**Kick-off: guide robot with a transparent display**

Museums, showrooms and bank halls want a greeter that leads visitors to a place and explains things on the way. We will sell them, from our catalogue, a self-driving robot with an upright 55-inch transparent touch display that visitors can look through. It speaks, listens and finds its own way on a mapped floor. We plan 200 a year. It is a premium product: looks and safety come before cost.

**Size.** At most 900 x 620 mm in plan, 2.0 m high and 125 kg. It must turn round in a 1.2 m passage.

**Driving.** Indoors, 10 to 40 °C, at 0.8 m/s or more. It climbs 1:12 ramps and 8 mm door sills, stops within 0.5 m even down a ramp, and holds there without power.

**Pushes by visitors**
- 155 N sideways at 1500 mm on the structure that holds the display.
- 150 N square to the display at 1000 mm, at its least supported edge.

It must not tip or break.

**Power.** Eight hours on typical content, with a fifth of the picture lit. No more than 250 W with a full white picture on level floor. It must use our present dock: 43.2 V and 5 A for 38.4 V packs, two contacts centred 98 mm above the floor and 88 mm apart, and an infrared beacon.

**Safety.** A stop button that no software can override, latched until staff reset it. Contact with a person must stop the robot. Staff must be able to push it by hand, even with a flat battery.

**Service.** The battery comes out without touching the display. No cable shows, and no edge cuts a hand.

**Our shop.** We are a sheet-metal and machining shop with a small electronics line. There is no money for large moulds, and finishing edges on anything longer than 300 mm is handwork.

# The design

## What the pushes and the floor ask

The side push gives 155 N x 1.5 m = 233 N m about the floor. It sets the width of the base and the foot of the display's support. The push on the display mostly twists whatever holds it. A 1:12 ramp asks 116 kg x 9.81 x 0.083 = 94 N of drive. At its foot the floor drops up to 280 / (2 x 12) = 11.7 mm away from under the middle of the base, with casters 280 mm ahead of and behind the middle.

## Holding the glass without hiding it

| Option | At the brief's limits | Verdict |
|---|---|---|
| Clamp the 720 mm bottom edge | 6 mm glass bends about 47 mm under 155 N at 1500 mm | Too limp |
| A post at each side | Two 84 mm posts and 682 mm of glass make a base of about 880 mm, with both edges hidden | Loses |
| One mast along a long edge | The glass itself bends about 11 mm under 150 N at its free edge, before the mast's own twist | Chosen |

The mast stands at the rear on the centre line. The glass reaches forward to x = 390, 7 mm behind the bumper's face. Its lower edge is at 560 mm and the mast ends at 1775.

150 N at the free edge twists the mast with 150 x 0.714 = 107 N m. In an open section of the same metal, 887 mm² and 3 mm thick, that is 3 x 107,000 / (887 x 3) = 121 MPa of shear, too much for 6063. So the spine is an extrusion with three closed cells, at about 11 MPa. The side push bends it with 155 x 1.17 = 181 N m at the top foot bolts: about 45 MPa through the holes in simple bending. The lopsided section adds perhaps a third, against a yield of about 170.

Sixteen M4 screws pass through a 24 mm bar and through sleeved holes in the cover glass, between silicone strips. At 1.9 kN each they hold 16 x 1900 x 0.012 = 365 N m; the push asks 150 x 0.682 = 102. A padded ledge carries the laminate's 16.5 kg. Six M8 bolts hold the spine to a welded foot. They cross hollow cells, so they take 18 N m and no more.

## Turning in a passage, and keeping grip at a ramp

Drive wheels at one end would sweep a circle of about 1.43 m. In the middle, with four casters, the circle is 0.93 m.

Six rigid wheels would leave the driven ones hanging at the foot of a ramp. Sprung casters would let the laser scanner's plane nod. So the casters are rigid, and each drive wheel has its own swing arm and spring, with 14 mm of travel each way. A bump under one wheel leaves the other's spring alone.

| Axis | Needs | Has |
|---|---|---|
| Drive wheel, 140 mm, gearless hub motor | 94 x 0.07 / 2 = 3.3 N m on the ramp | 4 rated, 12 peak |
| Brake on each hub | 3.3 N m to hold on the ramp | 10 N m |
| Tyre on the floor | Grip | 198 N x 225 / 150, plus its own weight: about 330 N |
| Pivot, two bronze bushes | About 560 N on the outer one, with the wheel fully up | 16 x 12 mm: 3 MPa |
| Arm, 13 mm left under the axle | 257 N x 75 mm at full bump | 17 MPa of bending; the tyre's offset adds about 15 MPa of shear |
| Caster | About 404 N when the robot is pushed onto one side | 60 kg |

At peak the motors push with 2 x 12 / 0.07 = 343 N. I estimate that the casters ask 335 N at worst on a 10 mm sill, in reverse, and 275 N on the brief's 8 mm. Going forward, the drive wheels ask more: the 8 mm edge meets them 32.5 mm ahead of the axle and bears 330 x 150 / 117.5 = 421 N. That takes 13.7 N m at each wheel.

## Stopping, whatever the software does

The brakes are spring-applied and fall when current stops. Two channels of plain logic each have their own relays, and either channel cuts the drives and drops the brakes. The controller can refuse a start but cannot hold the drives on. A cold 40 ohm brake coil still gets 31² / 40 = 24 W on a low pack, against the 20 it needs to pull in. A hot coil draws less: above about 45 °C it gets under the 0.71 A that 20 W mean at 40 ohm. So a coil of fewer ohms or a higher cut-off for the pack must be chosen, and pulling in warm on a low pack is to be tested. A staff key resets a stop, or lifts the brakes for pushing. The stop latch comes up set at each switch-on, or anyone at the power button could clear a stop. So every start takes the key.

The bumpers run all round the base. Their rails pass 3.7 mm outside the tyres, and have holes through which the pivot shafts go in.

The bumpers have about 5 mm of stroke. Down the ramp the brakes slow the robot at (286 - 94) / 116 = 1.65 m/s², which takes 6.8 mm from 0.15 m/s. So it creeps at 0.05 m/s, though docking slows. Until the brakes fall, the ramp speeds it up by 94 / 116 = 0.81 m/s². If they fall within 0.04 s, which is to be tested, it rolls 2.6 mm, reaches 0.082 m/s and takes 2.1 mm more to stop, 4.7 of the 5 in all. Above 0.05 m/s the scanner, depth camera and ultrasonic sensors must slow the robot first. The scanner looks out of a 32 mm slot between skirt and upper tier, at the front right corner.

## Battery low, electronics high

The 38.4 V, 25 Ah pack lies between the wheels, in a drawer that slides out at the front once both skirt halves and two screws are off. Computers, converters, power board and sensor board sit on the tray above. The motor driver and switchgear hang on the left web, behind the skirt. Power and signals rise through separate grommets. Display cables run inside the mast, and motor cables leave through hollow axles. The leads of skirt and tier have plugs, and those of the skirt have service loops.

## Made by a sheet-metal shop, 200 a year

| Pieces | Material | Process and what it asks |
|---|---|---|
| Floor, webs, bulkheads, shelves, rails, mast foot | S235 | Laser-cut, some bent, then welded; tabs locate webs and lugs |
| Tray, lids | 5052-H32 | Laser-cut flat |
| Tier wall, deck, ledges | DC01 | Laser-cut, wall rolled, welded |
| Slot plate, battery drawer, straps | DC01 | Laser-cut; drawer and straps have square bends |
| Swing arms | 6061-T6 | Milled from sawn block |
| Spring caps, skirt posts | 6061-T6 | Turned from bar |
| Pivot shafts | 42CrMo4 | Turned, flat milled, ground |
| Spine, mast cover | 6063-T6 | Own extrusions, so constant sections |
| Clamp bar, glass ledge | 6061-T6 | Sawn flat bar |
| Skirt halves | ABS | Vacuum-formed; 3° draft, openings routed |
| Docking panel | ABS | Moulded; small enough for a simple tool |
| Stop well; light lenses | PA12; resin | Printed |
| Own circuit boards | FR4 | Etched and placed |

Motors with brakes, casters, battery, driver, computers, sensors and the display laminate are bought.

## Order of assembly and service

1. Weld and coat frame, foot and tier.
2. Fit pivot shafts, casters, arms with motors, and springs.
3. Fit docking panel, scanner, depth camera, bumpers, posts and slot plate.
4. Screw down tray and mast foot, then the electronics.
5. Bolt on the spine and lower the tier over it.
6. Clamp the glass and close the mast.
7. Add switchgear, battery drawer, skirts and lids.

For service, the lids open first. Ports in the tray then reach the skirt's four screws, and each half slides off sideways.

## Check against the brief

| Target | Verdict |
|---|---|
| 900 x 620 x 2000 mm, 125 kg | Met: 794 x 616 x 1775, 116 kg |
| Turn in 1.2 m | Met: 0.93 m |
| 0.8 m/s | Met: 1.0 m/s |
| 1:12 ramp; hold without power | Holding met: 3.3 N m against 10. Climbing leaves 0.7 N m of the rated 4 for rolling drag; long ramps to be tested |
| 8 mm sill | **Missed from a standstill**: the drive wheels need 13.7 N m against 12, so stronger motors must be found. The casters need 275 N against 343, and 335 N on 10 mm; to be tested |
| Stop within 0.5 m | 0.20 m level and 0.30 m down the ramp from 1 m/s, plus the brakes' fall time; to be tested |
| 155 N at 1500 mm | Not shown: it tips at about 162 N with the near casters swung inward, under 5% over on an estimated centre of mass. Low ballast or a shorter caster trail has to be worked out; to be tested |
| 150 N on the display | Tipping met: 150 N m against 243. Mast met: 11 MPa of shear, and less bending than under the side push. Stress at the glass holes to be tested |
| 8 hours | Not shown: 960 Wh allows 120 W against an estimated 116, with no reserve for ageing or for pushing by key. A larger pack is needed; to be tested. Full white lasts under 4 hours |
| 250 W | Estimated at the limit: the units' ratings add up to 226 W before converter losses and the wheels' drag. Thriftier units or a dimmer white must be settled; to be tested |
| Present dock | Sizes and voltage met: contacts at 98 mm, 88 apart; docking to be tested. Its 43.2 x 5 = 216 W must also charge the pack, so the screen is dimmed there |
| Stop button | Met: no software can override it, and only the staff key clears the latch |
| Stop on contact | **Missed in part.** Only the bumpers sense contact, all round the base and at 0.05 m/s or less; the display has no such sensing. The brakes' fall within 0.04 s is to be tested |
| Push by hand | With a flat battery, by levers behind the skirts, which is slow. That they stay lifted isn't shown; ask the motor's maker for a latching release. By key on the pack's reserve, only once the brake coil or the pack's cut-off is changed as said above; to be tested with warm brakes |
| Battery access, hidden cables | Met; both skirt halves come off before the battery |
| 10 to 40 °C | To be tested |
| Safe edges | Open: the rims of tier, deck, lids, floor plate and rails are to be broken by 0.3 mm, which isn't drawn yet; the rest to be tested |
| No large moulds | Met: one small injection mould; the skirt needs only a vacuum form |
| Cost | Not costed |

The tipping figure starts from 1138 N x (216 - 11) mm + 330 N x (281 - 216) mm = 255 N m. Before the robot goes over, the far drive wheel drops its 14 mm, which lets it lean by 14 / 465 = 0.03. I estimate the centre of mass at 330 mm up, so it shifts 10 mm, and that takes off 1138 N x 10 mm = 11 N m. The rest, over 1.5 m, is 162 N. A slimmer base of 560 mm and 111 kg, with the casters 28 mm further in, would tip at (1089 x 177 + 330 x 68) / 1500 = 143 N even without the lean.

One trade-off is mine: the long rims of tier wall and deck have to be ground by hand, which is slow. The one scanner does not see the left flank, a hazard that stays open until point 2 below is done.

## To be done next

None of this is in the model below yet, and both points hold up its release, as do the changes named in the table:

1. Fit safety edges up the display's two upright edges, with the free edge's lead hidden in a strip under the glass. The lead's way past the ledge into the mast, and how to sense a touch on the display's faces in a turn, have to be worked out.
2. Add ultrasonic sensors that watch the left flank; how many has to be worked out.

design.py (build123d, millimetres) builds the pieces and their assembly, and ends with product, the parts list, where each made piece names the folder of its shop programs. Its other words: bodies: what moves as one, the first standing still; joins: how the copies of a body hold; joints: a tree, each at 0 in the pose drawn; holds_by: the pair that keeps a setting, or hand, or load; stops: copies that meet at the end of a range; rolls: how it runs on the floor; springs: their two ends; cables: drawn only; order: each copy with the way it comes from, and how far; show: about six seconds of the product at work; along: threaded on before the wire is fixed; yearly: how many are made in a year; spec: the ratings, loads, sizes and flows of such a product; drives: what moves each axis. Part 1 of 4:

FILE: design.py
import functools
import math

from build123d import *

# x is forward, y to the robot's left. The mast stands at the rear; the screen is read from -y.

# ---- Plan: every layer of the base is a rounded rectangle about the same four corner centres
CORNER_X, CORNER_Y = 303, 214
HEIGHT = 1775

# ---- Skirt
SKIRT_R, SKIRT_Z, SKIRT_TOP, SKIRT_DRAFT = 90, 22, 190, 3
SHOULDER_Z, SHOULDER_IN, SHOULDER_BLEND, TOP_BLEND = 146, 13, 50, 10
SKIRT_T = 2.8  # what forming leaves of a 5 mm sheet
SKIRT_MOUTH, SKIRT_EAR = 58, 26  # the top flange ends here, but for an ear at each post
SLOT_PLATE_R, SLOT_PLATE_T, NECK_GAP = 62, 1.52, 2
DOCK_W, DOCK_Z, DOCK_R, DOCK_FLARE_Z, DOCK_FLARE_R = 264, 63, 8, 165, 40
SLIT_Z, SLIT_H, SLIT_FROM, SLIT_TO = 114, 6, 17, 73  # degrees round each corner
SLIT_END_R, SLIT_SINK = 40, 4.5  # the slit's ends run out as a saw leaves them
WINDOW_W, WINDOW_H, WINDOW_Z, WINDOW_R = 84, 20, 168, 6
SOCKET_X, SOCKET_Z, SOCKET_D, SOCKET_CAP = -224, 122, 20, 28
SOCKET_L = 20
SKIRT_SEAM, SKIRT_HOLE = 1, 6.6  # the halves meet at the ends; their screws have room for heat and tolerance
SLIDER_Y, SLIDER_W, SLIDER_Z, SLIDER_LEG, SLIDER_PLAY = 20, 24, (49, 62), (3, 7), 0.6
SLIDER_RIDE, SLIDER_RAMP = 1.5, 8  # a half rides this much high, clear of the slot plate, until it drops into the rail's notch
POST_X, POST_Y, POST_D, POST_THREAD, POST_PORT = 185, 254, 16, 12, 12
BUMPER_R, BUMPER_Z, BUMPER_H, BUMPER_END, BUMPER_GAP = 94, 20, 26, 110, 2  # each rail ends short of one wheel bay and bridges the other

# ---- Docking panel
FASCIA_GAP, FASCIA_SUNK = 0.5, 3.5
FASCIA_T, FASCIA_DRAFT, FASCIA_BOSS, FASCIA_WELL, FASCIA_ROOT = 3, 2, 14, 9, 0.8
FASCIA_SCREWS = [(y, z) for y in (-100, 100) for z in (84, 136)]
CONTACT_Y, CONTACT_Z, CONTACT_L, CONTACT_H = 44, 98, 72, 14
CONTACT_T, CONTACT_STUDS, CONTACT_SUNK = 2.28, 44, 2
RECEIVER_Z, RECEIVER_D, RECEIVER_BEZEL, RECEIVER_L = 126, 18, 22, 20  # the black eye that finds the dock, M18 x 1

# ---- Frame
FLOOR_R, FLOOR_Z, FLOOR_T = 80, 22, 6.35
FLOOR_TOP = FLOOR_Z + FLOOR_T
WEB_T, WEB_BEND, WEB_Y, FLANGE_Y = 4.76, 5, 122, 84
FRAME_REAR, FRAME_FRONT, FRAME_TOP = -350, 290, 226
TAB_X, TAB_L, TAB_H, TAB_PLAY = (-190, 190), 40, 5, 0.4
WEB_WINDOW, LOW_Z, HIGH_Z = (76, 34, 12), 54, 164  # the leads' ways through the webs
WEB_WINDOWS = [(-290, LOW_Z), (-150, HIGH_Z), (108, HIGH_Z), (198, HIGH_Z)]
LINER_WALL, LINER_LIP = 2, 2.5  # each window is lined by an oblong grommet
CABLE_TIE, CABLE_TIE_OFF, CABLE_TIE_HOLE, CABLE_TIE_BARB = (12, 14.4, 4.6), 8.5, 6.4, 0.5  # bore, outside and width of the loop
INNER_TIES, OUTER_TIES = [(x, HIGH_Z) for x in (30, -25, -80)], [(270, 42)]  # on the left web: the red leads; the front bumper's lead
BULKHEAD_TOP, BULKHEAD_PORT, BULKHEAD_PORT_Z, DOOR_W, DOOR_TOP = 220, (150, 44), 112, 186, 184
FLANGE_HOLE_Y, TRAY_SCREW_X, FOOT_BOLT_X = 98, (-90, 90, 262), (-325, -235)
WELD_NUT, WELD_HOLE, WELD_COLLAR = (14, 6.5), 10.5, (10.4, 0.9)  # DIN 929 M8
RAIL_T, RAIL_TOP, RAIL_PORT, RAIL_PORT_Y, BUMPER_LEAD_Z, GLAND = 2.28, 56, 8, 129, 37, (6.6, 6)
WHEEL_BAY_L, WHEEL_BAY_Y = 156, 215

# ---- Casters, as far out as they can swivel behind the bumper rails. A wheel takes the sill with 0.92 of its load.
CASTER_X, CASTER_Y, CASTER_H, CASTER_TRAIL = 280, 234, 95, 18
CASTER_D, CASTER_W, CASTER_PLATE, CASTER_HOLES = 75, 22, (64, 56, 4), (48, 42)
CASTER_WELL, WELL_MOUTH = 118, 56
SHELF_T, SHELF_BEND, SHELF_SPAN, SHELF_W = 6.35, 8, 124, 60
SILL = 10  # the rear casters need 254 N forward and 335 N in reverse; the motors give 343, and the tyres grip 400

# ---- Drive wheels and suspension
# Each wheel has its own arm, pivot shaft and spring. The pivot lies low, so that braking and reversing take little load off the tyres.
WHEEL_D, WHEEL_W, TRACK = 140, 46, 530  # 5.5-inch hub motor
RIM_D, SHELL_BORE, STATOR_D, STACK, TEETH, POLES = 116, 104, 92, 20, 27, 30
AXLE_D, AXLE_FLATS, AXLE_SHOULDER, AXLE_END, AXLE_BORE = 17, 14, 36, 88, 9
BRAKE_D, BRAKE_DISC, BRAKE_HUB, BRAKE_PLATE, BRAKE_GAP, BRAKE_LEVER = 94, 76, 28, 2.5, 0.1, (40, 12, 3)  # 10 N m; a 1:12 ramp asks 3.3
BRAKE_OHMS = 40
AXLE_Z = WHEEL_D / 2
ARM_Y, ARM_W, PIVOT_X, PIVOT_Z, SPRING_ARM, ARM_TAIL = 198, 40, 150, 43, 225, 247
AXLE_RISE = AXLE_Z - PIVOT_Z
SWING = 5.5  # 14 each way at the wheel; the foot of a 1:12 ramp takes 11.6
ARM_TOP, ARM_BELLY, ARM_TAIL_UNDER, NOSE_TOP, NOSE_UNDER = 33, 7, 18, 18, -6  # heights over the pivot
ARM_NOSE, ARM_NECK, ARM_KNEE, ARM_BLEND = 16, (25, 110), (175, 200), 10
NOTCH_PLAY, CLAMP_L, CLAMP_T, CLAMP_HOLES, CLAMP_THREAD = 0.2, 56, 12.7, (36, 22), 14
SHAFT_D, SHAFT_PLAY, SHAFT_L, SHAFT_FLAT, SHAFT_SCREWS = 16, 0.05, 70, (6, 42), (-13, 0, 13)  # flat: from the axis, length
BUSH_D, BUSH_FIT, BUSH_L, BUSH_FLANGE = 20, 0.04, 10, (24, 2)  # s7 in a reamed H7 bore
LUG_T, LUG_FOOT, LUG_R, LUG_TAB, LUG_PLAY = 9.53, 44, 18, 24, 0.5
LUG_INSIDE = ARM_W / 2 + BUSH_FLANGE[1] + LUG_PLAY
SEAT_D, SEAT_DEPTH, ROD_SLOT, ROD_D, ROD_L = 37, 3, (20, 12), 10, 160
SPRING_D, SPRING_WIRE, SPRING_COILS, SPRING_L, SPRING_FREE = 36, 3.2, 11, 80, 152  # 2.75 N/mm, 198 N fitted: 330 N on each wheel
CAP_D, CAP_T, CAP_PILOT, SPIGOT_D, SPIGOT_L, CAP_BORE = 38, 4, (28.5, 5), 22, 47, 10.5
BUFFER_D, BUFFER_H = 22, 10
SPRING_X, SPRING_Z = PIVOT_X - SPRING_ARM, PIVOT_Z + ARM_TOP - SEAT_DEPTH

# ---- Battery. Its drawer runs straight out, over the bumper rail and under the depth camera.
BATTERY, BATTERY_X = (440, 164, 86), 30
PAN_T, PAN_BEND, PAN_LIP, PAN_L = 1.9, 2.5, 28, 502
PAN_FRONT, PAN_SCREW_Y, HANDLE_Z, HANDLE = (228, 44, 3.04), 105, 25, (96, 40, 10)
STRAP_W, STRAP_Y, STRAP_HOLES = 30, 48, 482
FOAM, FOAM_GAP, FOAM_X, FOAM_Z = (40, 20, 6), 4.5, 190, (16, 56)  # squeezed by a quarter
HOOK_Y, HOOK_STEM, HOOK_NOSE, HOOK_H, HOOK_PLAY, RUNNER_END, RUNNER_RAMP = 74, 20, 10, 14, 0.7, 372, (12, 3)
GUIDE_T, GUIDE_Z, GUIDE_X, GUIDE_PLAY, GUIDE_LEAD = 3.04, 68, (-215, 278), 0.8, (40, 8)
DRAWER_Z, PAN_REAR = RAIL_TOP + 1, BATTERY_X - PAN_L / 2
BATTERY_Z = DRAWER_Z + PAN_T

# ---- Lidar and depth camera
LIDAR_X, LIDAR_Y, LIDAR_HEAD, LIDAR_TOP = 317, -228, 56, 223
LIDAR_Z, LIDAR_D, LIDAR_BASE, LIDAR_HOLES = 150, 68, 36, 36
MOUNT_T, MOUNT_BEND, MOUNT_X, MOUNT_DROP, MOUNT_SCREWS = 3.04, 3, (236, 288), 42, [(247, 122), (277, 122)]
EYE, EYE_FRONT, EYE_HOLES = (25, 90, 25), 371, 40
HAT_T, HAT_BEND, HAT_W, HAT_FEET, HAT_H, HAT_HOLES = 1.9, 2.5, 188, 230, 24, 212

# ---- Upper tier
TIER_R, TIER_Z, DECK_TOP = 80, 222, 360
WALL_T, DECK_T, LEDGE_T, TRAY_T, TRAY_R = 1.52, 3.04, 3.04, 6.35, 77.5
TRAY_TOP = FRAME_TOP + TRAY_T
HATCH_R, HATCH_Y, HATCH_CORNER, SEAM = 64, 66, 12, 1
LEDGE_OUT, LEDGE_IN = 10, 18
LID_SCREWS = [(x, y) for x in (-290, 0, 290) for y in (76, 268)]
PRY_NOTCH, PRY_Y = (14, 3), 140
TIE_X, TIE_Y, TIE_W, TIE_T = (-228, 0, 228), 254, 34, 4.76
STOP_Y, POWER_Y, SONAR_REAR_Y, BUTTON_Z = 122, 72, -108, 268
SONAR_FRONT_Y, SONAR_FRONT_Z = 135, 288
STOP_D, POWER_D, SONAR_D, PANEL_PLAY = 22, 19, 18, 0.3  # IEC 60947 22 mm hole, 19 mm button hole, M18 x 1
POWER_BEZEL, SONAR_BEZEL = 22, 32
KEY_X, KEY_Z, KEYWAY = -270, 310, (2, 9, 16)  # the staff's key switch, in the left wall: push, run, reset
STOP_WELL, STOP_HEAD = 60, 30
STOP_SUNK, STOP_COLLAR, STOP_H, STOP_TRAVEL = 16, (28, 8), 24, 4  # the head stands 8 off the wall, and 6 behind the bumper
STOP_WALL, STOP_FLANGE, STOP_STUDS = 2.5, 70, 58
GROMMET_X, GROMMET_Y, GROMMET_HOLE = -166, 42, 66
GROMMET_WALL, GROMMET_LIP, GROMMET_BEAD = 4, 3, 0.8
SPEAKER_X, SPEAKER_Y, SPEAKER_HOLES, FAN_X, FAN_Y, FAN_HOLES = -296, 186, 58, 334, 66, 50
VENT, VENT_PITCH, VENTS, VENT_X, VENT_Y, GRILLE = (7, 26), 14, 8, (-115, 115), 242, (32, 54, 54, 32)
STANDOFF_L, STANDOFF_D, BOARD_T = 16, 4.2, 1.6
BOARD_Z, BOARD_Y = FRAME_TOP + STANDOFF_L, WEB_Y - WEB_T + STANDOFF_L

# ---- Mast. Its sections are drawn from the rear face forward.
MAST_X, MAST_L, MAST_W, MAST_R = -376, 84, 40, 3
MAST_T, BOX_L, BOX_LID, CELL_L, CELL_Y = 3, 20, 5, 44, 10
JAW_Y, JAW_WEB, LIP_Y = -5, (58, 66), 6
MAST_CAP_T, CAP_BOSS, CAP_SCREWS = 3.04, 5, [(21, 6), (62, -12.5)]
BASE_T, BASE_X, BASE_W, BASE_CHAMFER, CHEEK_T, CHEEK_H, CHEEK_L = 7.94, (-378, -212), 232, 36, 9.53, 108, 156
GUSSET_X, GUSSET_T, GUSSET_L, GUSSET_H = (-338, -280), 6.35, 76, 76
MAST_Z = TRAY_TOP + BASE_T
MAST_TOP, COVER_Z = HEIGHT - MAST_CAP_T, DECK_TOP + SEAM
MAST_BOLT_X, MAST_BOLT_Z = (10, 71), (24, 58, 92)
JAW_THREAD, CAP_THREAD, COVER_SCREWS, COVER_PITCH = 8, 9, 8, 190
LENS_X, LENS_Z, LENS_D, MIC_Z, MIC_D, MIC_PITCH = 35, 1426, 12, 1458, 3, 12
MODULE, MODULE_HOLES, MODULE_THREAD, MODULE_SOCKET = (16, 8, 30), 20, 5.5, (7, 5, 5)  # camera and microphone array
HOLDER_T, HOLDER_BEND, HOLDER_SPAN, HOLDER_L, HOLDER_HOLES, HOLDER_PORT, HOLDER_WINDOW = 1.52, 1.5, 66, 104, 92, 10, (20, 78, 5)
HOLDER_Z, HOLDER_WINDOW_X = (LENS_Z + MIC_Z) / 2, 36.5  # the holder stays 3 off the glass's heel, of which play and tolerances take 2

# ---- Display
GLASS_FRONT, GLASS_H, GLASS_T = 390, 1210, 6
GLASS_Z = 560
GASKET_T, SQUEEZE = 1, 0.15  # the clamp's two silicone strips, and how far the screws draw each into the glass
GLASS_HEEL, PANEL_HEEL, TOUCH_T, PANEL_T, PAD_T = 46, 76, 0.4, 1.4, 2
GLASS_Y = JAW_Y + GASKET_T - SQUEEZE
BAR_W, BAR_T, BAR_L, BAR_SCREWS, BAR_PITCH, GLASS_HOLE, SLEEVE = 24, 6, 1206, 16, 75, 8, (4.2, 7, 5)
BAR_X, BAR_Y = sum(JAW_WEB) / 2, GLASS_Y + GLASS_T + GASKET_T - SQUEEZE
LEDGE_BAR = (25, 10)
FILMS, FILM_PITCH, FILM_W, FILM_T, FILM_END = 8, 147, 60, 0.3, 59
SOURCE, SOURCE_SCREW_X, SOURCE_HOLES, SOURCE_SOCKET, SOURCE_SOCKETS = (20, 1.6, 570), 55, (-275, 0, 275), (6, 4, 12), {"supply": -130, "data": -165}
SOURCE_SLOT, KEEPER_COLLAR, KEEPER_FLANGE = (9, 7.5), (4.2, 1.9), (12, 1)  # only the films locate a source board: it floats 2.4 along and 1.6 across
GLASS_MID = GLASS_Z + GLASS_H / 2
SOURCE_Z = (GLASS_MID - 2 * FILM_PITCH, GLASS_MID + 2 * FILM_PITCH)
GUARD = (11, 48)

# ---- Electrical units: centre, size, hole pitch, and where each socket lies: at (x, y) on top, or along the side that faces "way"
UNITS = {
    "driver": dict(at=(-270, WEB_Y, 147), size=(124, 70, 32), holes=(136, 50), way=(0, -1, 0),
                   sockets={"left": -50, "right": -6, "supply": 12, "bus": 28, "battery bus": 44, "enable": (-50, -26), "limits": (-50, 26)}),
    "contactor": dict(at=(130, WEB_Y, 120), size=(48, 42, 48), holes=(60, 0), way=(0, 1, 0), sockets={"in": -14, "out": 0, "coil": 14}),
    "fuse": dict(at=(240, WEB_Y, 119), size=(62, 26, 24), holes=(76, 0), way=(0, 1, 0), sockets={"in": -20, "out": 0, "live": 20}),
    "brake board": dict(at=(-137, BOARD_Y, 104), size=(66, 60, 10), holes=(58, 52),
                        sockets={"left brake": (25, 0), "right brake": (25, -15), "enable": (25, 15), "loop": (-25, 0)}),
    "24 V": dict(at=(72, 166, TRAY_TOP), size=(74, 74, 32), holes=(0, 88), sockets={"in": (-22, -24), "out": (22, -24), "panel": (-22, 24)}),
    "12 V": dict(at=(164, 166, TRAY_TOP), size=(74, 74, 32), holes=(0, 88),
                 sockets={"in": (-24, -24), "navigation": (24, -24), "media": (0, -24), "sensors": (-24, 24)}),
    "navigation": dict(at=(212, 0, TRAY_TOP), size=(116, 140, 46), holes=(90, 154), way=(-1, 0, 0),
                       sockets={"supply": 60, "serial": 40, "inertial": 20, "bus": 0, "depth": -20, "lidar": -40, "media": -60}),
    "media": dict(at=(-114, -170, TRAY_TOP), size=(164, 96, 40), holes=(178, 60), way=(0, 1, 0),
                  sockets={"left": -72, "right": -54, "camera": -36, "antenna": -18, "touch": 0, "supply": 18, "microphones": 36, "network": 54, "video": 72}),
    "display": dict(at=(114, -172, BOARD_Z), size=(160, 96, 14), holes=(150, 86), sockets={"video": (-58, 30), "panel": (-10, 34), "supply": (50, 32)}),
    "timing": dict(at=(-58, -42, BOARD_Z), size=(110, 66, 8), holes=(100, 56),
                   sockets={"lower data": (-40, -12), "upper data": (-40, 12), "lower supply": (-22, -22), "upper supply": (-22, 22), "in": (36, 0), "supply": (32, 18)}),
    "touch": dict(at=(56, -46, BOARD_Z), size=(72, 50, 5), holes=(62, 40), sockets={"sensor": (-20, 0), "usb": (20, 0)}),
    "inertial": dict(at=(60, 46, TRAY_TOP), size=(34, 34, 14), holes=(46, 0), sockets={"usb": (0, 0)}),
    "power board": dict(at=(-109, 170, BOARD_Z), size=(190, 100, 10), holes=(178, 88), middle=True,  # a screw plug takes 15 across its row
                        sockets={"battery": (-73, -28), "drive": (12, -28), "24 V": (38, -20), "12 V": (60, -20), "relays": (46, -41), "brake": (72, -41),
                                 "dock": (-69, 41), "socket": (-39, 41), "live": (-17, 41), "button": (6, 41), "coil": (28, 41), "stop": (49, 41), "key": (72, 41)}),
    "sensor board": dict(at=(-56, 48, BOARD_Z), size=(124, 100, 7), holes=(114, 88),
                         sockets={"supply": (44, 42), "serial": (29, 42), "left fan": (14, 42), "right fan": (1, 42), "stop": (-12, 42), "front bumper": (-25, 42),
                                  "rear bumper": (-38, 42), "left sonar": (41, -42), "right sonar": (24, -42), "rear sonar": (7, -42), "light 1": (-8, -42),
                                  "light 2": (-20, -42), "light 3": (-32, -42), "light 4": (-44, -42), "relays": (56, 26), "dock": (-56, -24),
                                  "limits": (-56, -6), "reset": (56, 8)}),
}
SOCKET, EAR_T, SIDE_SOCKET_Z = (12, 10, 8), 2, 16
CASED_LOW, CASED_HIGH = ("driver", "contactor", "fuse"), ("24 V", "12 V", "navigation", "media", "inertial")
OWN_BOARDS = ("power board", "sensor board", "brake board")  # their height is that of their plugs
BOARDS = ("display", "timing", "touch", "power board", "sensor board")  # on the tray
ON_WEB = (*CASED_LOW, "brake board")  # outside the left web, where they are reached with the left skirt off
LEFT_LOOM, MID_LOOM, RIGHT_LOOM, MAST_LOOM = 100, -6, -66, 44  # the y of the looms that run lengthwise
REAR_LOOM, FRONT_LOOM = -208, 86  # the x of those that run across
LOOM_POSTS = [Location(spot, turn) for spot, turn in (((10, LEFT_LOOM), 90), ((240, LEFT_LOOM), 90), ((20, MID_LOOM), 90), ((9, RIGHT_LOOM), -90), ((REAR_LOOM, 110), 0))]
LOOM_POST_W, LOOM_POST_H, LOOM_POST_FOOT, LOOM_ROOM, LOOM_SCREW_X = 14, 110, 26, 3.5, 18
TIE_SLOT, TIE_SLOT_PITCH, TIE_SLOTS = (7, 3), 20, 4
EARTH_FRAME, EARTH_TRAY = (-290, -40), (-126, 0)

CLEAR = {3: 3.4, 4: 4.5, 5: 5.5, 6: 6.6, 8: 9}  # ISO 273 medium
PITCH = {3: 0.5, 4: 0.7, 5: 0.8, 6: 1, 8: 1.25, 10: 1.5}
SINK_D = {3: 6.8, 4: 9.2}  # countersinks for ISO 10642
EDGE_BREAK = 0.3  # taken off the cut edges that a hand meets on tier wall, deck, lids, floor plate and bumper rails
ON, UNDER = (Align.CENTER, Align.CENTER, Align.MIN), (Align.CENTER, Align.CENTER, Align.MAX)
UP, DOWN, FORE, AFT, LEFT, RIGHT = (0, 0, 1), (0, 0, -1), (1, 0, 0), (-1, 0, 0), (0, 1, 0), (0, -1, 0)


# ======== Patterns and sketches that several pieces share

def grid(dx, dy, x=0, y=0):
    """The corners of a hole pattern; a pitch of 0 leaves two holes."""
    return [(x + i, y + j) for i in sorted({-dx / 2, dx / 2}) for j in sorted({-dy / 2, dy / 2})]


def both(xs, y):
    return [(x, side * y) for x in xs for side in (-1, 1)]


def hole_pattern(name, x=0, y=0):
    """A unit's screws: at its corners, and in the middle of a long board."""
    return grid(*UNITS[name]["holes"], x, y) + [(x, y)] * UNITS[name].get("middle", False)


def unit_holes(*names):
    return [p for n in names for p in hole_pattern(n, *UNITS[n]["at"][:2])]


def web_holes(*names):
    """The x and z of the screws of units that hang on the left web."""
    return [p for n in names for p in hole_pattern(n, *UNITS[n]["at"][::2])]


def unit_place(name):
    return Plane(UNITS[name]["at"], AFT, LEFT).location if name in ON_WEB else Pos(UNITS[name]["at"])


def facing(point, way):
    return Plane(origin=point, z_dir=way).location


def plan(r):
    """The base's outline with corners of radius r."""
    with BuildSketch(mode=Mode.PRIVATE) as outline:
        RectangleRounded(2 * (CORNER_X + r), 2 * (CORNER_Y + r), r)
    return outline.sketch


def folded(path, t, r):
    """The section of a sheet of thickness t along the middle line path, with square bends of inside radius r."""
    points = [Vector(p) for p in path]
    sides = [Vector(0, 0, 1).cross((b - a).normalized()) for a, b in zip(points, points[1:])]
    shifts = [sides[0], *(a + b for a, b in zip(sides, sides[1:])), sides[-1]]
    with BuildSketch(mode=Mode.PRIVATE) as section:
        with BuildLine():
            Polyline(*(p - s * t / 2 for p, s in zip(points, shifts)), *[p + s * t / 2 for p, s in zip(points, shifts)][::-1], close=True)
        make_face()
        for k in range(1, len(points) - 1):
            inward = shifts[k] * sides[k - 1].cross(sides[k]).Z * t / 2
            fillet(section.vertices().sort_by_distance(points[k] - inward)[0], r + t)
            fillet(section.vertices().sort_by_distance(points[k] + inward)[0], r)
    return section.sketch


def turned(points):
    """A half section (radius, z) to revolve about z."""
    with BuildSketch(Plane.XZ, mode=Mode.PRIVATE) as section:
        with BuildLine():
            Polyline(*points, close=True)
        make_face()
    return section.sketch


def tapped(d, depth):
    """A blind tapped hole from z = 0 down: thread, three pitches of core hole and the drill's point."""
    core, floor = (d - PITCH[d]) / 2, depth + 3 * PITCH[d]
    with BuildPart(mode=Mode.PRIVATE) as hole:
        revolve(turned([(0, 0), (d / 2, 0), (d / 2, -depth), (core, -depth), (core, -floor), (0, -floor - core / math.tan(math.radians(59)))]), Axis.Z)
    return hole.part


CASTERS = grid(2 * CASTER_X, 2 * CASTER_Y)
POSTS = grid(2 * POST_X, 2 * POST_Y)
STRAP_STUDS = grid(STRAP_HOLES, 2 * STRAP_Y, BATTERY_X)
DRAWER_SCREWS = grid(2 * PAN_SCREW_Y, 0, 0, DRAWER_Z + HANDLE_Z)
LUGS = [(PIVOT_X, side * ARM_Y + end * (LUG_INSIDE + LUG_T / 2)) for side in (1, -1) for end in (1, -1)]
SHAFT_HOLES = [side * ARM_Y + y for side in (1, -1) for y in SHAFT_SCREWS]
SPEAKER_SCREWS = [p for c in both([SPEAKER_X], SPEAKER_Y) for p in grid(SPEAKER_HOLES, SPEAKER_HOLES, *c)]
FAN_SCREWS = [p for c in both([FAN_X], FAN_Y) for p in grid(FAN_HOLES, FAN_HOLES, *c)]
LOOM_SCREWS = [tuple((post * Pos(LOOM_SCREW_X, 0)).position)[:2] for post in LOOM_POSTS]
FILM_Z = [GLASS_MID + (k - (FILMS - 1) / 2) * FILM_PITCH for k in range(FILMS)]
BAR_SCREW_Z = [GLASS_MID + (k - (BAR_SCREWS - 1) / 2) * BAR_PITCH for k in range(BAR_SCREWS)]
COVER_SCREW_Z = [(DECK_TOP + MAST_TOP) / 2 + (k - (COVER_SCREWS - 1) / 2) * COVER_PITCH for k in range(COVER_SCREWS)]
SOURCE_SCREW_Z = [z + dz for z in SOURCE_Z for dz in SOURCE_HOLES]
MODULE_SCREW_Z = [z + side * MODULE_HOLES / 2 for z in (LENS_Z, MIC_Z) for side in (-1, 1)]
HOLDER_SCREW_Z = [HOLDER_Z + side * HOLDER_HOLES / 2 for side in (-1, 1)]
BOX_X, SEAT_Y = BOX_L / 2, MAST_W / 2 - MAST_T


# ======== Frame: one weldment

def make_floor_plate():
    with BuildPart() as plate:
        with BuildSketch() as blank:
            add(plan(FLOOR_R))
            with Locations(*both([0], WHEEL_BAY_Y + 50)):
                RectangleRounded(WHEEL_BAY_L, 100, 10, mode=Mode.SUBTRACT)
            with Locations(*CASTERS):
                Circle(CASTER_WELL / 2, mode=Mode.SUBTRACT)
            with Locations(*both([-CASTER_X, CASTER_X], CASTER_Y + CASTER_WELL / 2)):
                Rectangle(WELL_MOUTH, CASTER_WELL, mode=Mode.SUBTRACT)
            with Locations(*both(TAB_X, WEB_Y - WEB_T / 2), *both(TAB_X, HOOK_Y)):
                Rectangle(TAB_L + TAB_PLAY, WEB_T + TAB_PLAY, mode=Mode.SUBTRACT)
            with Locations(*LUGS):
                Rectangle(LUG_TAB + TAB_PLAY, LUG_T + TAB_PLAY, mode=Mode.SUBTRACT)
        extrude(amount=FLOOR_T)
        for d, spots in ((CLEAR[5], POSTS), (5, [EARTH_FRAME]), (ROD_D, both([SPRING_X], ARM_Y))):
            with Locations(*spots):
                Hole(d / 2)
    return plate.part


def web_path(side):
    return [(side * (WEB_Y - WEB_T / 2), 0), (side * (WEB_Y - WEB_T / 2), FRAME_TOP - FLOOR_TOP - WEB_T / 2), (side * FLANGE_Y, FRAME_TOP - FLOOR_TOP - WEB_T / 2)]


def web(side, *holes):
    """A side wall of the battery bay. Its flange carries the tray and the mast foot."""
    outside = Plane.XZ.offset(-side * WEB_Y)
    with BuildPart() as wall:
        with BuildSketch(Plane.YZ.offset(FRAME_REAR)):
            add(folded(web_path(side), WEB_T, WEB_BEND))
        extrude(amount=FRAME_FRONT - FRAME_REAR, dir=FORE)
        with Locations(*[(x, side * (WEB_Y - WEB_T / 2)) for x in TAB_X]):
            Box(TAB_L, WEB_T, TAB_H, align=UNDER)
        with BuildSketch(outside):
            with Locations(*[(x, z - FLOOR_TOP) for x, z in WEB_WINDOWS]):
                RectangleRounded(*WEB_WINDOW)
            for d, spots in holes:
                with Locations(*[(x, z - FLOOR_TOP) for x, z in spots]):
                    Circle(d / 2)
        extrude(amount=WEB_T, both=True, mode=Mode.SUBTRACT)
        for d, xs in ((4, TRAY_SCREW_X), (WELD_HOLE, FOOT_BOLT_X)):
            with Locations(*[(x, side * FLANGE_HOLE_Y, FRAME_TOP - FLOOR_TOP) for x in xs]):
                Hole(d / 2, WEB_T)
    return wall.part


def make_left_web():
    return web(1, (4, web_holes(*CASED_LOW)), (STANDOFF_D, web_holes("brake board")), (CABLE_TIE_HOLE, INNER_TIES + OUTER_TIES))


def make_right_web():
    return web(-1, (4, MOUNT_SCREWS))


def bulkhead(opening, opening_z, *holes):
    """An end wall of the bay."""
    with BuildPart() as wall:
        with BuildSketch(Plane.YZ) as blank:
            Rectangle(2 * (WEB_Y - WEB_T), BULKHEAD_TOP - FLOOR_TOP, align=(Align.CENTER, Align.MIN))
            chamfer(blank.vertices().group_by(Axis.Y)[-1], WEB_BEND + 2)
            with Locations((0, opening_z - FLOOR_TOP)):
                RectangleRounded(*opening, 12, mode=Mode.SUBTRACT)
            for d, spots in holes:
                with Locations(*[(y, z - FLOOR_TOP) for y, z in spots]):
                    Circle(d / 2, mode=Mode.SUBTRACT)
        extrude(amount=WEB_T)
    return wall.part


def make_rear_bulkhead():
    return bulkhead(BULKHEAD_PORT, BULKHEAD_PORT_Z, (4, FASCIA_SCREWS))


def make_front_bulkhead():
    """The battery's drawer goes in and out through it."""
    return bulkhead((DOOR_W, 2 * (DOOR_TOP - FLOOR_TOP)), FLOOR_TOP, (4, grid(HAT_HOLES, 0, 0, WINDOW_Z)), (5, DRAWER_SCREWS))


def make_drawer_hook():
    """The runner that the drawer slides on, with a ramp in front. The drawer's rear edge ends under its nose."""
    top, stop = DRAWER_Z - FLOOR_TOP, PAN_REAR - 1
    throat, rear = top + PAN_T + HOOK_PLAY, stop - HOOK_STEM
    with BuildPart() as hook:
        with BuildSketch(Plane.XZ):
            Polygon((rear, 0), (RUNNER_END, 0), (RUNNER_END, top - RUNNER_RAMP[1]), (RUNNER_END - RUNNER_RAMP[0], top), (stop, top), (stop, throat),
                    (PAN_REAR + HOOK_NOSE / 2, throat), (PAN_REAR + HOOK_NOSE, throat + 3), (PAN_REAR + HOOK_NOSE, top + HOOK_H), (rear, top + HOOK_H), align=None)
            with Locations(*[(x, 0) for x in TAB_X]):
                Rectangle(TAB_L, TAB_H, align=(Align.CENTER, Align.MAX))
        extrude(amount=WEB_T / 2, both=True)
    return hook.part


def make_drawer_guide():
    """Welded inside a web, it leads the drawer in by its lip."""
    (rear, front), edge, root = GUIDE_X, BATTERY[1] / 2 + FOAM_GAP + PAN_T + GUIDE_PLAY, WEB_Y - WEB_T
    with BuildPart() as guide:
        with BuildSketch():
            Polygon((rear, edge), (front - GUIDE_LEAD[0], edge), (front, edge + GUIDE_LEAD[1]), (front, root), (rear, root), align=None)
        extrude(amount=GUIDE_T / 2, both=True)
    return guide.part


SHELF_PATH = [(side * (SHELF_SPAN + SHELF_T) / 2, z) for side, z in
              ((-1, 0), (-1, CASTER_H - FLOOR_TOP + SHELF_T / 2), (1, CASTER_H - FLOOR_TOP + SHELF_T / 2), (1, 0))]


def make_caster_shelf():
    with BuildPart() as shelf:
        with BuildSketch(Plane.XZ):
            add(folded(SHELF_PATH, SHELF_T, SHELF_BEND))
        extrude(amount=SHELF_W / 2, both=True)
        with Locations(*grid(*CASTER_HOLES)):
            Hole(6 / 2)
    return shelf.part


def make_pivot_lug():
    foot = FLOOR_TOP - PIVOT_Z
    with BuildPart() as lug:
        with BuildSketch(Plane.XZ):
            with BuildLine():
                crown = CenterArc((0, 0), LUG_R, 20, 140)
                Polyline(crown @ 1, (-LUG_FOOT / 2, foot + 6), (-LUG_FOOT / 2, foot), (-LUG_TAB / 2, foot), (-LUG_TAB / 2, foot - TAB_H),
                         (LUG_TAB / 2, foot - TAB_H), (LUG_TAB / 2, foot), (LUG_FOOT / 2, foot), (LUG_FOOT / 2, foot + 6), crown @ 0)
            make_face()
            Circle(BUSH_D / 2, mode=Mode.SUBTRACT)
        extrude(amount=LUG_T / 2, both=True)
    return lug.part


RAIL_PATH = [(x, side * (CORNER_Y + FLOOR_R - RAIL_T / 2)) for x, side in
             ((BUMPER_END + BUMPER_GAP / 2, -1), (CORNER_X + FLOOR_R - RAIL_T / 2, -1), (CORNER_X + FLOOR_R - RAIL_T / 2, 1), (BUMPER_GAP / 2 - BUMPER_END, 1))]


def make_bumper_rail():
    """Carries the bumper, and stands behind the skirt's lower edge."""
    top, seat, sunk = RAIL_TOP - FLOOR_TOP, SLIDER_Y + SLIDER_W / 2 + 1, SLIDER_RIDE + 0.3
    with BuildPart() as rail:
        with BuildSketch():
            add(folded(RAIL_PATH, RAIL_T, FLOOR_R - RAIL_T))
        extrude(amount=top, dir=UP)
        with BuildSketch(Plane.YZ.offset(CORNER_X + FLOOR_R)):
            Polygon((-seat - SLIDER_RAMP, top), (-seat, top - sunk), (seat, top - sunk), (seat + SLIDER_RAMP, top), align=None)
        extrude(amount=-RAIL_T, mode=Mode.SUBTRACT)
        with Locations(facing((CORNER_X + FLOOR_R, RAIL_PORT_Y, BUMPER_LEAD_Z - FLOOR_TOP), FORE)):
            Hole(RAIL_PORT / 2, RAIL_T)
        with Locations(*[facing((PIVOT_X, side * (CORNER_Y + FLOOR_R), PIVOT_Z - FLOOR_TOP), (0, side, 0)) for side in (-1, 1)]):
            Hole(SHAFT_D / 2 + 1, RAIL_T)  # the pivot shafts' way in
    return rail.part


# ======== Casters (bought)

def make_caster_plate():
    with BuildPart() as plate:
        with BuildSketch():
            RectangleRounded(*CASTER_PLATE[:2], 6)
            with Locations(*grid(*CASTER_HOLES)):
                Circle(CLEAR[6] / 2, mode=Mode.SUBTRACT)
        extrude(amount=-CASTER_PLATE[2])
        revolve(turned([(0, -4), (21, -4), (21, -8), (6, -8), (6, -15), (0, -15)]), Axis.Z)  # upper race and kingpin
    return plate.part


def make_caster_fork():
    axle = (-CASTER_TRAIL, CASTER_D / 2 - CASTER_H)
    with BuildPart() as fork:
        revolve(turned([(6.05, -8.05), (22, -8.05), (23, -10), (23, -15), (6.05, -15)]), Axis.Z)
        with BuildSketch(Plane.XZ.offset(CASTER_W / 2 + 1), Plane.XZ.offset(-CASTER_W / 2 - 4)):
            Polygon((15, -12), (-16, -12), (axle[0] - 7, axle[1] + 1), (axle[0] + 6, axle[1] - 4), align=None)
            with Locations(axle):
                Circle(7.5)
        extrude(amount=3)
        with Locations(facing((axle[0], 0, axle[1]), LEFT)):
            Cylinder(4, CASTER_W + 9)
    return fork.part


def make_caster_wheel():
    with BuildPart() as wheel:
        Cylinder(CASTER_D / 2, CASTER_W)
        fillet(wheel.edges().filter_by(GeomType.CIRCLE), 4)
        for side in (-1, 1):
            revolve(turned([(12, side * CASTER_W / 2), (13, side * 6), (26, side * 6), (27, side * CASTER_W / 2)]), Axis.Z, mode=Mode.SUBTRACT)
        Hole(4.05)
    return wheel.part


# ======== Hub motor (bought): axis z, +z toward the middle of the robot

HUB_FACE, HUB_WALL, BEARING_Z = WHEEL_W / 2 - 1, 3, (-19, 11)
BEARINGS = {"6002": (15, 20.4, 32, 9), "6003": (17, 22.8, 35, 10)}  # bore, inner ring, outside, width
DISC_Z, ARM_FACE = (26, 29), TRACK / 2 - ARM_Y - ARM_W / 2  # the brake lies between the cover and the swing arm


def make_motor_axle():
    with BuildPart() as axle:
        revolve(turned([(0, -18.5), (7.5, -18.5), (7.5, -10), (10, -10), (10, 11), (AXLE_D / 2, 11), (AXLE_D / 2, AXLE_END - 1),
                        (AXLE_D / 2 - 1, AXLE_END), (AXLE_BORE / 2, AXLE_END), (AXLE_BORE / 2, 2), (0, 2)]), Axis.Z)
        with Locations(*[(0, side * (AXLE_FLATS / 2 + 2), AXLE_SHOULDER) for side in (-1, 1)]):
            Box(AXLE_D, 4, AXLE_END, align=ON, mode=Mode.SUBTRACT)
        with Locations(facing((0, 0, 6.5), LEFT)):
            Cylinder(3.5, 10, align=ON, mode=Mode.SUBTRACT)  # the leads' way to the winding
    return axle.part


def make_motor_stator():
    with BuildPart() as stator:
        with BuildSketch():
            Circle(STATOR_D / 2)
            Circle(STATOR_D / 2 - 2, mode=Mode.SUBTRACT)
            with PolarLocations(STATOR_D / 2 - 1, TEETH, 180 / TEETH):
                Rectangle(4, 2, mode=Mode.SUBTRACT)
            with PolarLocations(38, TEETH):
                Rectangle(14, 4)
            Circle(32)
            Circle(27, mode=Mode.SUBTRACT)
        extrude(amount=STACK / 2, both=True)
        revolve(turned([(10, -9), (14, -9), (14, -4), (27, -4), (27, 0), (14, 0), (14, 2), (10, 2)]), Axis.Z)  # spider
        with PolarLocations(20.5, 6):
            Hole(4)
    return stator.part


def make_motor_winding():
    with BuildPart() as winding:
        with BuildSketch(Plane.YZ.offset(33), mode=Mode.PRIVATE) as turns:
            RectangleRounded(7.4, STACK + 7, 3)
            Rectangle(4, STACK, mode=Mode.SUBTRACT)
        coil = extrude(turns.sketch, 10.5, mode=Mode.PRIVATE)
        with PolarLocations(0, TEETH):
            add(coil)
        revolve(turned([(31, -13), (34, -13), (34, -11), (31, -11)]), Axis.Z)  # the phases' links
    return winding.part


def make_hall_board():
    """Three Hall sensors and the encoder's head."""
    with BuildPart() as board:
        revolve(turned([(27.5, STACK / 2), (30.5, STACK / 2), (30.5, 14), (44, 14), (44, 15.2), (23, 15.2), (23, 14), (27.5, 14)]), Axis.Z, 140)
        with PolarLocations(42, 3, 30, 120):
            with Locations((0, 0, 15.2)):
                Box(3, 4, 1.5, align=ON)
        with PolarLocations(26, 1, 70):
            with Locations((0, 0, 15.2)):
                Box(5, 6, 1.2, align=ON)
    return board.part


def make_motor_magnets():
    """The steel ring with its magnets."""
    with BuildPart() as ring:
        with BuildSketch():
            Circle(SHELL_BORE / 2)
            Circle(STATOR_D / 2 + 0.5, mode=Mode.SUBTRACT)
            with PolarLocations(STATOR_D / 2 + 1, POLES):
                Rectangle(4, 1, mode=Mode.SUBTRACT)
        extrude(amount=STACK / 2 + 1, both=True)
    return ring.part


def make_motor_shell():
    floor = HUB_WALL - HUB_FACE
    with BuildPart() as shell:
        revolve(turned([(0, -HUB_FACE), (RIM_D / 2, -HUB_FACE), (RIM_D / 2, -floor), (SHELL_BORE / 2, -floor), (SHELL_BORE / 2, floor), (20, floor),
                        (20, -10), (16, -10), (16, floor), (13, floor), (13, floor - 1), (0, floor - 1)]), Axis.Z)
    return shell.part


def make_motor_cover():
    seat = HUB_FACE - HUB_WALL
    with BuildPart() as cover:
        revolve(turned([(9, HUB_FACE), (RIM_D / 2, HUB_FACE), (RIM_D / 2, seat), (SHELL_BORE / 2, seat), (SHELL_BORE / 2, seat - 2), (49, seat - 2), (49, seat),
                        (21, seat), (21, 11), (17.5, 11), (17.5, 21), (14, 21), (14, 21.3), (9, 21.3)]), Axis.Z)
        with PolarLocations((RIM_D + SHELL_BORE) / 4, 6):
            with Locations((0, 0, HUB_FACE)):
                Cylinder(2.7, 1.6, align=ON)  # screw heads
    return cover.part


def make_encoder_ring():
    with BuildPart() as ring:
        revolve(turned([(21, 17), (29, 17), (29, HUB_FACE - HUB_WALL), (21, HUB_FACE - HUB_WALL)]), Axis.Z)
    return ring.part


def make_tyre():
    with BuildPart() as tyre:
        Cylinder(WHEEL_D / 2, WHEEL_W)
        fillet(tyre.edges().filter_by(GeomType.CIRCLE), 7)
        Hole(RIM_D / 2)
        for z in (-9, 7):
            revolve(turned([(WHEEL_D / 2 - 2, z), (WHEEL_D / 2, z), (WHEEL_D / 2, z + 2), (WHEEL_D / 2 - 2, z + 2)]), Axis.Z, mode=Mode.SUBTRACT)
    return tyre.part


def make_brake_disc():
    """The lined disc, splined to a sleeve on the motor's cover."""
    with BuildPart() as disc:
        revolve(turned([(AXLE_D / 2 + 1, HUB_FACE), (BRAKE_HUB / 2, HUB_FACE), (BRAKE_HUB / 2, DISC_Z[0]), (BRAKE_DISC / 2, DISC_Z[0]),
                        (BRAKE_DISC / 2, DISC_Z[1]), (AXLE_D / 2 + 1, DISC_Z[1])]), Axis.Z)
    return disc.part


def make_brake_magnet():
    """It sits on the axle's flats, between their shoulder and the swing arm."""
    r, plate, armature = BRAKE_D / 2, DISC_Z[0] - BRAKE_GAP, DISC_Z[1] + BRAKE_GAP
    with BuildPart() as magnet:
        revolve(turned([(AXLE_D / 2, armature), (r, armature), (r, ARM_FACE - 1), (BRAKE_HUB / 2, ARM_FACE - 1), (BRAKE_HUB / 2, ARM_FACE), (AXLE_D / 2, ARM_FACE)]), Axis.Z)
        with Locations(*[(0, side * (AXLE_FLATS / 2 + 1), AXLE_SHOULDER) for side in (-1, 1)]):
            Box(AXLE_D, 2, ARM_FACE - AXLE_SHOULDER, align=ON)
        with Locations((0, 0, plate)):
            with PolarLocations((BRAKE_D + BRAKE_DISC) / 4, 3):
                Cylinder(3.5, armature - plate, align=ON)
            add(make_ring(BRAKE_HUB + 2, BRAKE_D, BRAKE_PLATE, UNDER))
        with Locations((r - 1, 0, armature + BRAKE_PLATE)):
            Box(*BRAKE_LEVER, align=(Align.MIN, Align.CENTER, Align.MIN))
    return magnet.part


def make_ring(bore, outside, height, align=ON):
    """Washers, bearing rings, buffers, and a spring's envelope."""
    with BuildPart() as ring:
        Cylinder(outside / 2, height, align=align)
        Hole(bore / 2)
    return ring.part


# ======== Suspension

def arm_outline():
    with BuildSketch(mode=Mode.PRIVATE) as side:
        Polygon((ARM_NOSE, NOSE_UNDER), (ARM_NOSE, NOSE_TOP), (-ARM_NECK[0], NOSE_TOP), (-ARM_NECK[1], ARM_TOP), (-ARM_TAIL, ARM_TOP), (-ARM_TAIL, ARM_TAIL_UNDER),
                (-ARM_KNEE[1], ARM_TAIL_UNDER), (-ARM_KNEE[0], ARM_BELLY), (-ARM_NECK[1], ARM_BELLY), (-ARM_NECK[0], NOSE_UNDER), align=None)
        fillet([v for v in side.vertices() if -ARM_TAIL + 1 < v.X < 0], ARM_BLEND)
        ends = side.vertices().group_by(Axis.X)
        fillet(ends[0] + ends[-1], 2)
    return side.sketch


def make_swing_arm():
    """Origin on the pivot. The nose straddles the shaft and is screwed onto its flat; the axle's flats lie in the notch; the spring stands in the seat at the tail."""
    with BuildPart() as arm:
        with BuildSketch(Plane.XZ):
            add(arm_outline())
        extrude(amount=ARM_W / 2, both=True)
        with Locations((0, 0, SHAFT_FLAT[0])):
            Box(SHAFT_D + NOTCH_PLAY, ARM_W, SHAFT_D, align=UNDER, mode=Mode.SUBTRACT)
        with Locations(*[(0, y) for y in SHAFT_SCREWS]):
            Hole(CLEAR[6] / 2)
        with Locations((-PIVOT_X, 0, AXLE_RISE - AXLE_FLATS / 2)):
            Box(AXLE_D + NOTCH_PLAY, ARM_W, AXLE_FLATS, align=ON, mode=Mode.SUBTRACT)
        with Locations(*[(x, y, ARM_TOP) for x, y in grid(*CLAMP_HOLES, -PIVOT_X)]):
            add(tapped(6, CLAMP_THREAD), mode=Mode.SUBTRACT)
        with Locations((-SPRING_ARM, 0, ARM_TOP)):
            Hole(SEAT_D / 2, SEAT_DEPTH)
        with BuildSketch():
            with Locations((-SPRING_ARM, 0)):
                SlotOverall(*ROD_SLOT)
        extrude(amount=ARM_TOP, mode=Mode.SUBTRACT)
    return arm.part


def make_axle_clamp():
    with BuildPart() as clamp:
        with BuildSketch():
            RectangleRounded(CLAMP_L, ARM_W, 4)
            with Locations(*grid(*CLAMP_HOLES)):
                Circle(CLEAR[6] / 2, mode=Mode.SUBTRACT)
        extrude(amount=CLAMP_T)
    return clamp.part


def make_pivot_shaft():
    """One for each arm, with which it turns in two bushes. Its flat lies toward +x."""
    with BuildPart() as shaft:
        Cylinder((SHAFT_D - SHAFT_PLAY) / 2, SHAFT_L)
        chamfer(shaft.edges().filter_by(GeomType.CIRCLE), 1)
        with Locations((SHAFT_FLAT[0], 0, 0)):
            Box(SHAFT_D, SHAFT_D, SHAFT_FLAT[1], align=(Align.MIN, Align.CENTER, Align.CENTER), mode=Mode.SUBTRACT)
        with Locations(*[facing((0, 0, z), FORE) for z in SHAFT_SCREWS]):
            Hole(6 / 2)
    return shaft.part


def make_pivot_bush():
    with BuildPart() as bush:
        Cylinder((BUSH_D + BUSH_FIT) / 2, BUSH_L, align=UNDER)
        chamfer(bush.edges().sort_by(Axis.Z)[0], 0.5)
        Cylinder(BUSH_FLANGE[0] / 2, BUSH_FLANGE[1], align=ON)
        Hole(SHAFT_D / 2)
    return bush.part

def make_spring_cap():
    """Origin on the spring's seat. The pilot centres the spring; the spigot guides it and carries the bump buffer."""
    with BuildPart() as cap:
        Cylinder(CAP_D / 2, CAP_T, align=ON)
        Cylinder(CAP_PILOT[0] / 2, CAP_PILOT[1], align=UNDER)
        Cylinder(SPIGOT_D / 2, SPIGOT_L, align=UNDER)
        rims = cap.edges().filter_by(GeomType.CIRCLE).sort_by(Axis.Z)
        chamfer([rims[0], rims[-1]], 1)
        Hole(CAP_BORE / 2)
    return cap.part


# ======== Battery

PAN_PATH = [(side * (BATTERY[1] / 2 + FOAM_GAP + PAN_T / 2), z) for side, z in ((-1, PAN_LIP), (-1, PAN_T / 2), (1, PAN_T / 2), (1, PAN_LIP))]
STRAP_X, STRAP_TOP = BATTERY[0] / 2 + FOAM_GAP + PAN_T / 2, BATTERY[2] + FOAM_GAP + PAN_T / 2
STRAP_PATH = [(-PAN_L / 2, PAN_T / 2), (-STRAP_X, PAN_T / 2), (-STRAP_X, STRAP_TOP), (STRAP_X, STRAP_TOP), (STRAP_X, PAN_T / 2), (PAN_L / 2, PAN_T / 2)]
BATTERY_POLES = {"plus": 20, "minus": 0, "bus": -20}  # on its front
BATTERY_POLE_Z = 64


def make_battery_drawer():
    with BuildPart() as drawer:
        with BuildSketch(Plane.YZ.offset(-PAN_L / 2)):
            add(folded(PAN_PATH, PAN_T, PAN_BEND))
        extrude(amount=FRAME_FRONT - PAN_REAR, dir=FORE)
        with Locations(*[(x - BATTERY_X, y) for x, y in STRAP_STUDS]):
            Hole(5 / 2)
    return drawer.part


def make_drawer_front():
    """Welded to the drawer, it carries the handle and is screwed to the door's jambs."""
    with BuildPart() as front:
        with BuildSketch(Plane.YZ):
            RectangleRounded(*PAN_FRONT[:2], 4, align=(Align.CENTER, Align.MIN))
            with Locations(*grid(2 * PAN_SCREW_Y, 0, 0, HANDLE_Z), *grid(HANDLE[0], 0, 0, HANDLE_Z)):
                Circle(CLEAR[5] / 2, mode=Mode.SUBTRACT)
        extrude(amount=PAN_FRONT[2])
    return front.part


def make_drawer_handle():
    half, height, d = HANDLE[0] / 2, HANDLE[1], HANDLE[2]
    with BuildPart() as handle:
        with BuildLine(Plane.XZ) as bow:
            FilletPolyline((-half, 0), (-half, height), (half, height), (half, 0), radius=1.5 * d)
        with BuildSketch():
            with Locations((-half, 0)):
                Circle(d / 2)
        sweep(path=bow.wire())
        with Locations(*grid(HANDLE[0], 0)):
            Cylinder(5 / 2, d, align=ON, mode=Mode.SUBTRACT)
    return handle.part


def make_battery_strap():
    with BuildPart() as strap:
        with BuildSketch(Plane.XZ):
            add(folded(STRAP_PATH, PAN_T, PAN_BEND))
        extrude(amount=STRAP_W / 2, both=True)
        with Locations(*grid(STRAP_HOLES, 0)):
            Hole(CLEAR[5] / 2)
    return strap.part


def make_pad(length, width, thickness):
    with BuildPart() as pad:
        with BuildSketch():
            RectangleRounded(length, width, 1)
        extrude(amount=thickness)
    return pad.part


def make_battery():
    with BuildPart() as battery:
        Box(*BATTERY, align=ON)
        fillet(battery.edges(), 5)
        with Locations(*[facing((BATTERY[0] / 2, y, BATTERY_POLE_Z), FORE) for y in BATTERY_POLES.values()]):
            add(keyed_socket())
    return battery.part


# ======== Lidar and depth camera

MOUNT_PATH = [(-WEB_Y - MOUNT_T / 2, -MOUNT_DROP), (-WEB_Y - MOUNT_T / 2, -MOUNT_T / 2), (-WEB_Y - 20, -MOUNT_T / 2)]
HAT_DEPTH = EYE_FRONT - EYE[0] - FRAME_FRONT
HAT_PATH = [(x, side * y / 2) for x, side, y in ((HAT_T / 2, -1, HAT_FEET), (HAT_T / 2, -1, HAT_W), (HAT_DEPTH - HAT_T / 2, -1, HAT_W),
                                                 (HAT_DEPTH - HAT_T / 2, 1, HAT_W), (HAT_T / 2, 1, HAT_W), (HAT_T / 2, 1, HAT_FEET))]


def make_lidar_bracket():
    root, r = MOUNT_PATH[-1][0], LIDAR_D / 2 - 2
    with BuildPart() as bracket:
        with BuildSketch(Plane.YZ.offset(MOUNT_X[0])):
            add(folded(MOUNT_PATH, MOUNT_T, MOUNT_BEND))
        extrude(amount=MOUNT_X[1] - MOUNT_X[0], dir=FORE)
        with BuildSketch():
            with BuildLine():
                nose = CenterArc((LIDAR_X, LIDAR_Y), r, -130, 195)
                Polyline(nose @ 1, (MOUNT_X[1], root), (MOUNT_X[0], root), nose @ 0)
            make_face()
            with Locations(*grid(LIDAR_HOLES, LIDAR_HOLES, LIDAR_X, LIDAR_Y)):
                Circle(CLEAR[3] / 2, mode=Mode.SUBTRACT)
        extrude(amount=MOUNT_T, dir=DOWN)
        with Locations(*[facing((x, -WEB_Y - MOUNT_T, z - LIDAR_Z), RIGHT) for x, z in MOUNT_SCREWS]):
            Hole(CLEAR[4] / 2, MOUNT_T)
    return bracket.part


def make_lidar():
    top, r = LIDAR_TOP - LIDAR_Z, LIDAR_HEAD / 2
    with BuildPart() as lidar:
        revolve(turned([(0, 0), (LIDAR_D / 2, 0), (LIDAR_D / 2, LIDAR_BASE - 3), (r, LIDAR_BASE), (r, top - 22), (r - 1, top - 22), (r - 3, top - 4),
                        (r - 2, top - 4), (r - 3, top), (0, top)]), Axis.Z)
        with Locations(*grid(LIDAR_HOLES, LIDAR_HOLES)):
            Cylinder(3 / 2, 7, align=ON, mode=Mode.SUBTRACT)
        with Locations(facing((2 - LIDAR_D / 2, 0, SIDE_SOCKET_Z), AFT)):
            add(keyed_socket())
    return lidar.part


def make_camera_bracket():
    with BuildPart() as bracket:
        with BuildSketch():
            add(folded(HAT_PATH, HAT_T, HAT_BEND))
        extrude(amount=HAT_H / 2, both=True)
        for d, pitch in ((CLEAR[4], HAT_HOLES), (CLEAR[3], EYE_HOLES), (20, 0)):
            with Locations(*[facing((0, y, 0), FORE) for _, y in grid(0, pitch)]):
                Hole(d / 2)
    return bracket.part


def make_depth_camera():
    """Origin in the middle of its back."""
    with BuildPart() as camera:
        with BuildSketch(Plane.YZ):
            RectangleRounded(EYE[1], EYE[2], 6)
        extrude(amount=EYE[0])
        with Locations(*[facing((EYE[0], y, 0), FORE) for y in (-20, -7, 7, 20)]):
            Hole(4, 1)  # two infrared eyes, projector, colour eye
        with Locations(*[facing((0, y, 0), AFT) for _, y in grid(0, EYE_HOLES)]):
            Hole(3 / 2, 6)
        with Locations(facing((0, 0, 0), AFT)):
            add(keyed_socket())
    return camera.part


# ======== Skirt

def skirt_r(z):
    """The skirt's corner radius at height z, below the shoulder."""
    return SKIRT_R - (z - SKIRT_Z) * math.tan(math.radians(SKIRT_DRAFT))


@functools.cache
def skirt_body(inset=0, below=0):
    """The skirt's outer form, or the form that lies inset within it, carried on below its foot."""
    lean, draft = math.atan2(SHOULDER_IN, SKIRT_TOP - SHOULDER_Z), math.radians(SKIRT_DRAFT)
    knee_z = SHOULDER_Z - inset * math.sin((lean + draft) / 2) / math.cos((lean - draft) / 2)
    knee_r = skirt_r(knee_z) - inset / math.cos(draft)
    with BuildPart(mode=Mode.PRIVATE) as form:
        with BuildSketch(Plane.XY.offset(SKIRT_Z - below)):
            add(plan(skirt_r(SKIRT_Z - below) - inset / math.cos(draft)))
        extrude(amount=knee_z - SKIRT_Z + below, taper=SKIRT_DRAFT)
        with BuildSketch(Plane.XY.offset(knee_z)):
            add(plan(knee_r))
        extrude(amount=SKIRT_TOP - inset - knee_z, taper=math.degrees(lean))
        fillet(form.edges().filter_by_position(Axis.Z, knee_z - 0.01, knee_z + 0.01), SHOULDER_BLEND - inset)
        fillet(form.edges().group_by(Axis.Z)[-1], TOP_BLEND - inset)
    return form.part


CORNERS = [Location((x * CORNER_X, y * CORNER_Y), 90 * k) for k, (x, y) in enumerate(((1, 1), (-1, 1), (-1, -1), (1, -1)))]
SOCKET_WAY = (0, -math.cos(math.radians(SKIRT_DRAFT)), math.sin(math.radians(SKIRT_DRAFT)))
SOCKET_AT = Vector(SOCKET_X, -CORNER_Y - skirt_r(SOCKET_Z), SOCKET_Z)
DOCK_BACK, WINDOW_BACK = -CORNER_X - SKIRT_MOUTH + 1, EYE_FRONT - 1
SLIT_PATH_R = round(skirt_r(SLIT_Z) - SLIT_SINK + SLIT_END_R)
SLIT_PATH = Edge.make_circle(SLIT_PATH_R, start_angle=SLIT_FROM + 3, end_angle=SLIT_TO - 3)  # the middle of the slit's round ends


def dock_opening():
    """The opening for the docking panel, in y and z; it flares through the shoulder."""
    half, top = DOCK_W / 2, DOCK_FLARE_Z + DOCK_FLARE_R
    with BuildSketch(mode=Mode.PRIVATE) as opening:
        with BuildLine():
            FilletPolyline((-half, DOCK_FLARE_Z), (-half, DOCK_Z), (half, DOCK_Z), (half, DOCK_FLARE_Z), radius=DOCK_R)
            for side in (-1, 1):
                TangentArc((side * half, DOCK_FLARE_Z), (side * (half + DOCK_FLARE_R), top), tangent=(0, 1))
            Line((-half - DOCK_FLARE_R, top), (half + DOCK_FLARE_R, top))
        make_face()
    return opening.sketch


def camera_window():
    with BuildSketch(mode=Mode.PRIVATE) as opening:
        with Locations((0, WINDOW_Z)):
            RectangleRounded(WINDOW_W, WINDOW_H, WINDOW_R)
    return opening.sketch


def skirt_mouth():
    with BuildSketch(mode=Mode.PRIVATE) as opening:
        add(plan(SKIRT_MOUTH))
        with Locations(*[(x, y + math.copysign(20, y)) for x, y in POSTS]):
            SlotCenterToCenter(40, SKIRT_EAR, rotation=90, mode=Mode.SUBTRACT)
        fillet([v for v in opening.vertices() if abs(v.X) < CORNER_X - 1 and abs(v.Y) > CORNER_Y + SKIRT_MOUTH - 1], 5)
    return opening.sketch


def make_slot_plate():
    """The floor of the lidar slot: it lies on the posts, round the frame, and carries the skirt."""
    with BuildPart() as plate:
        with BuildSketch():
            add(plan(SLOT_PLATE_R))
            with Locations((FRAME_FRONT + NECK_GAP, 0)):
                RectangleRounded(700, 2 * (WEB_Y + NECK_GAP), 2, align=(Align.MAX, Align.CENTER), mode=Mode.SUBTRACT)
            with Locations((FRAME_REAR + NECK_GAP, 0)):
                RectangleRounded(40, DOCK_W, 2, align=(Align.MAX, Align.CENTER), mode=Mode.SUBTRACT)
            with Locations((LIDAR_X, LIDAR_Y)):
                Circle(LIDAR_HEAD / 2 + NECK_GAP, mode=Mode.SUBTRACT)
            with Locations(*POSTS):
                Circle(CLEAR[5] / 2, mode=Mode.SUBTRACT)
        extrude(amount=SLOT_PLATE_T)
    return plate.part
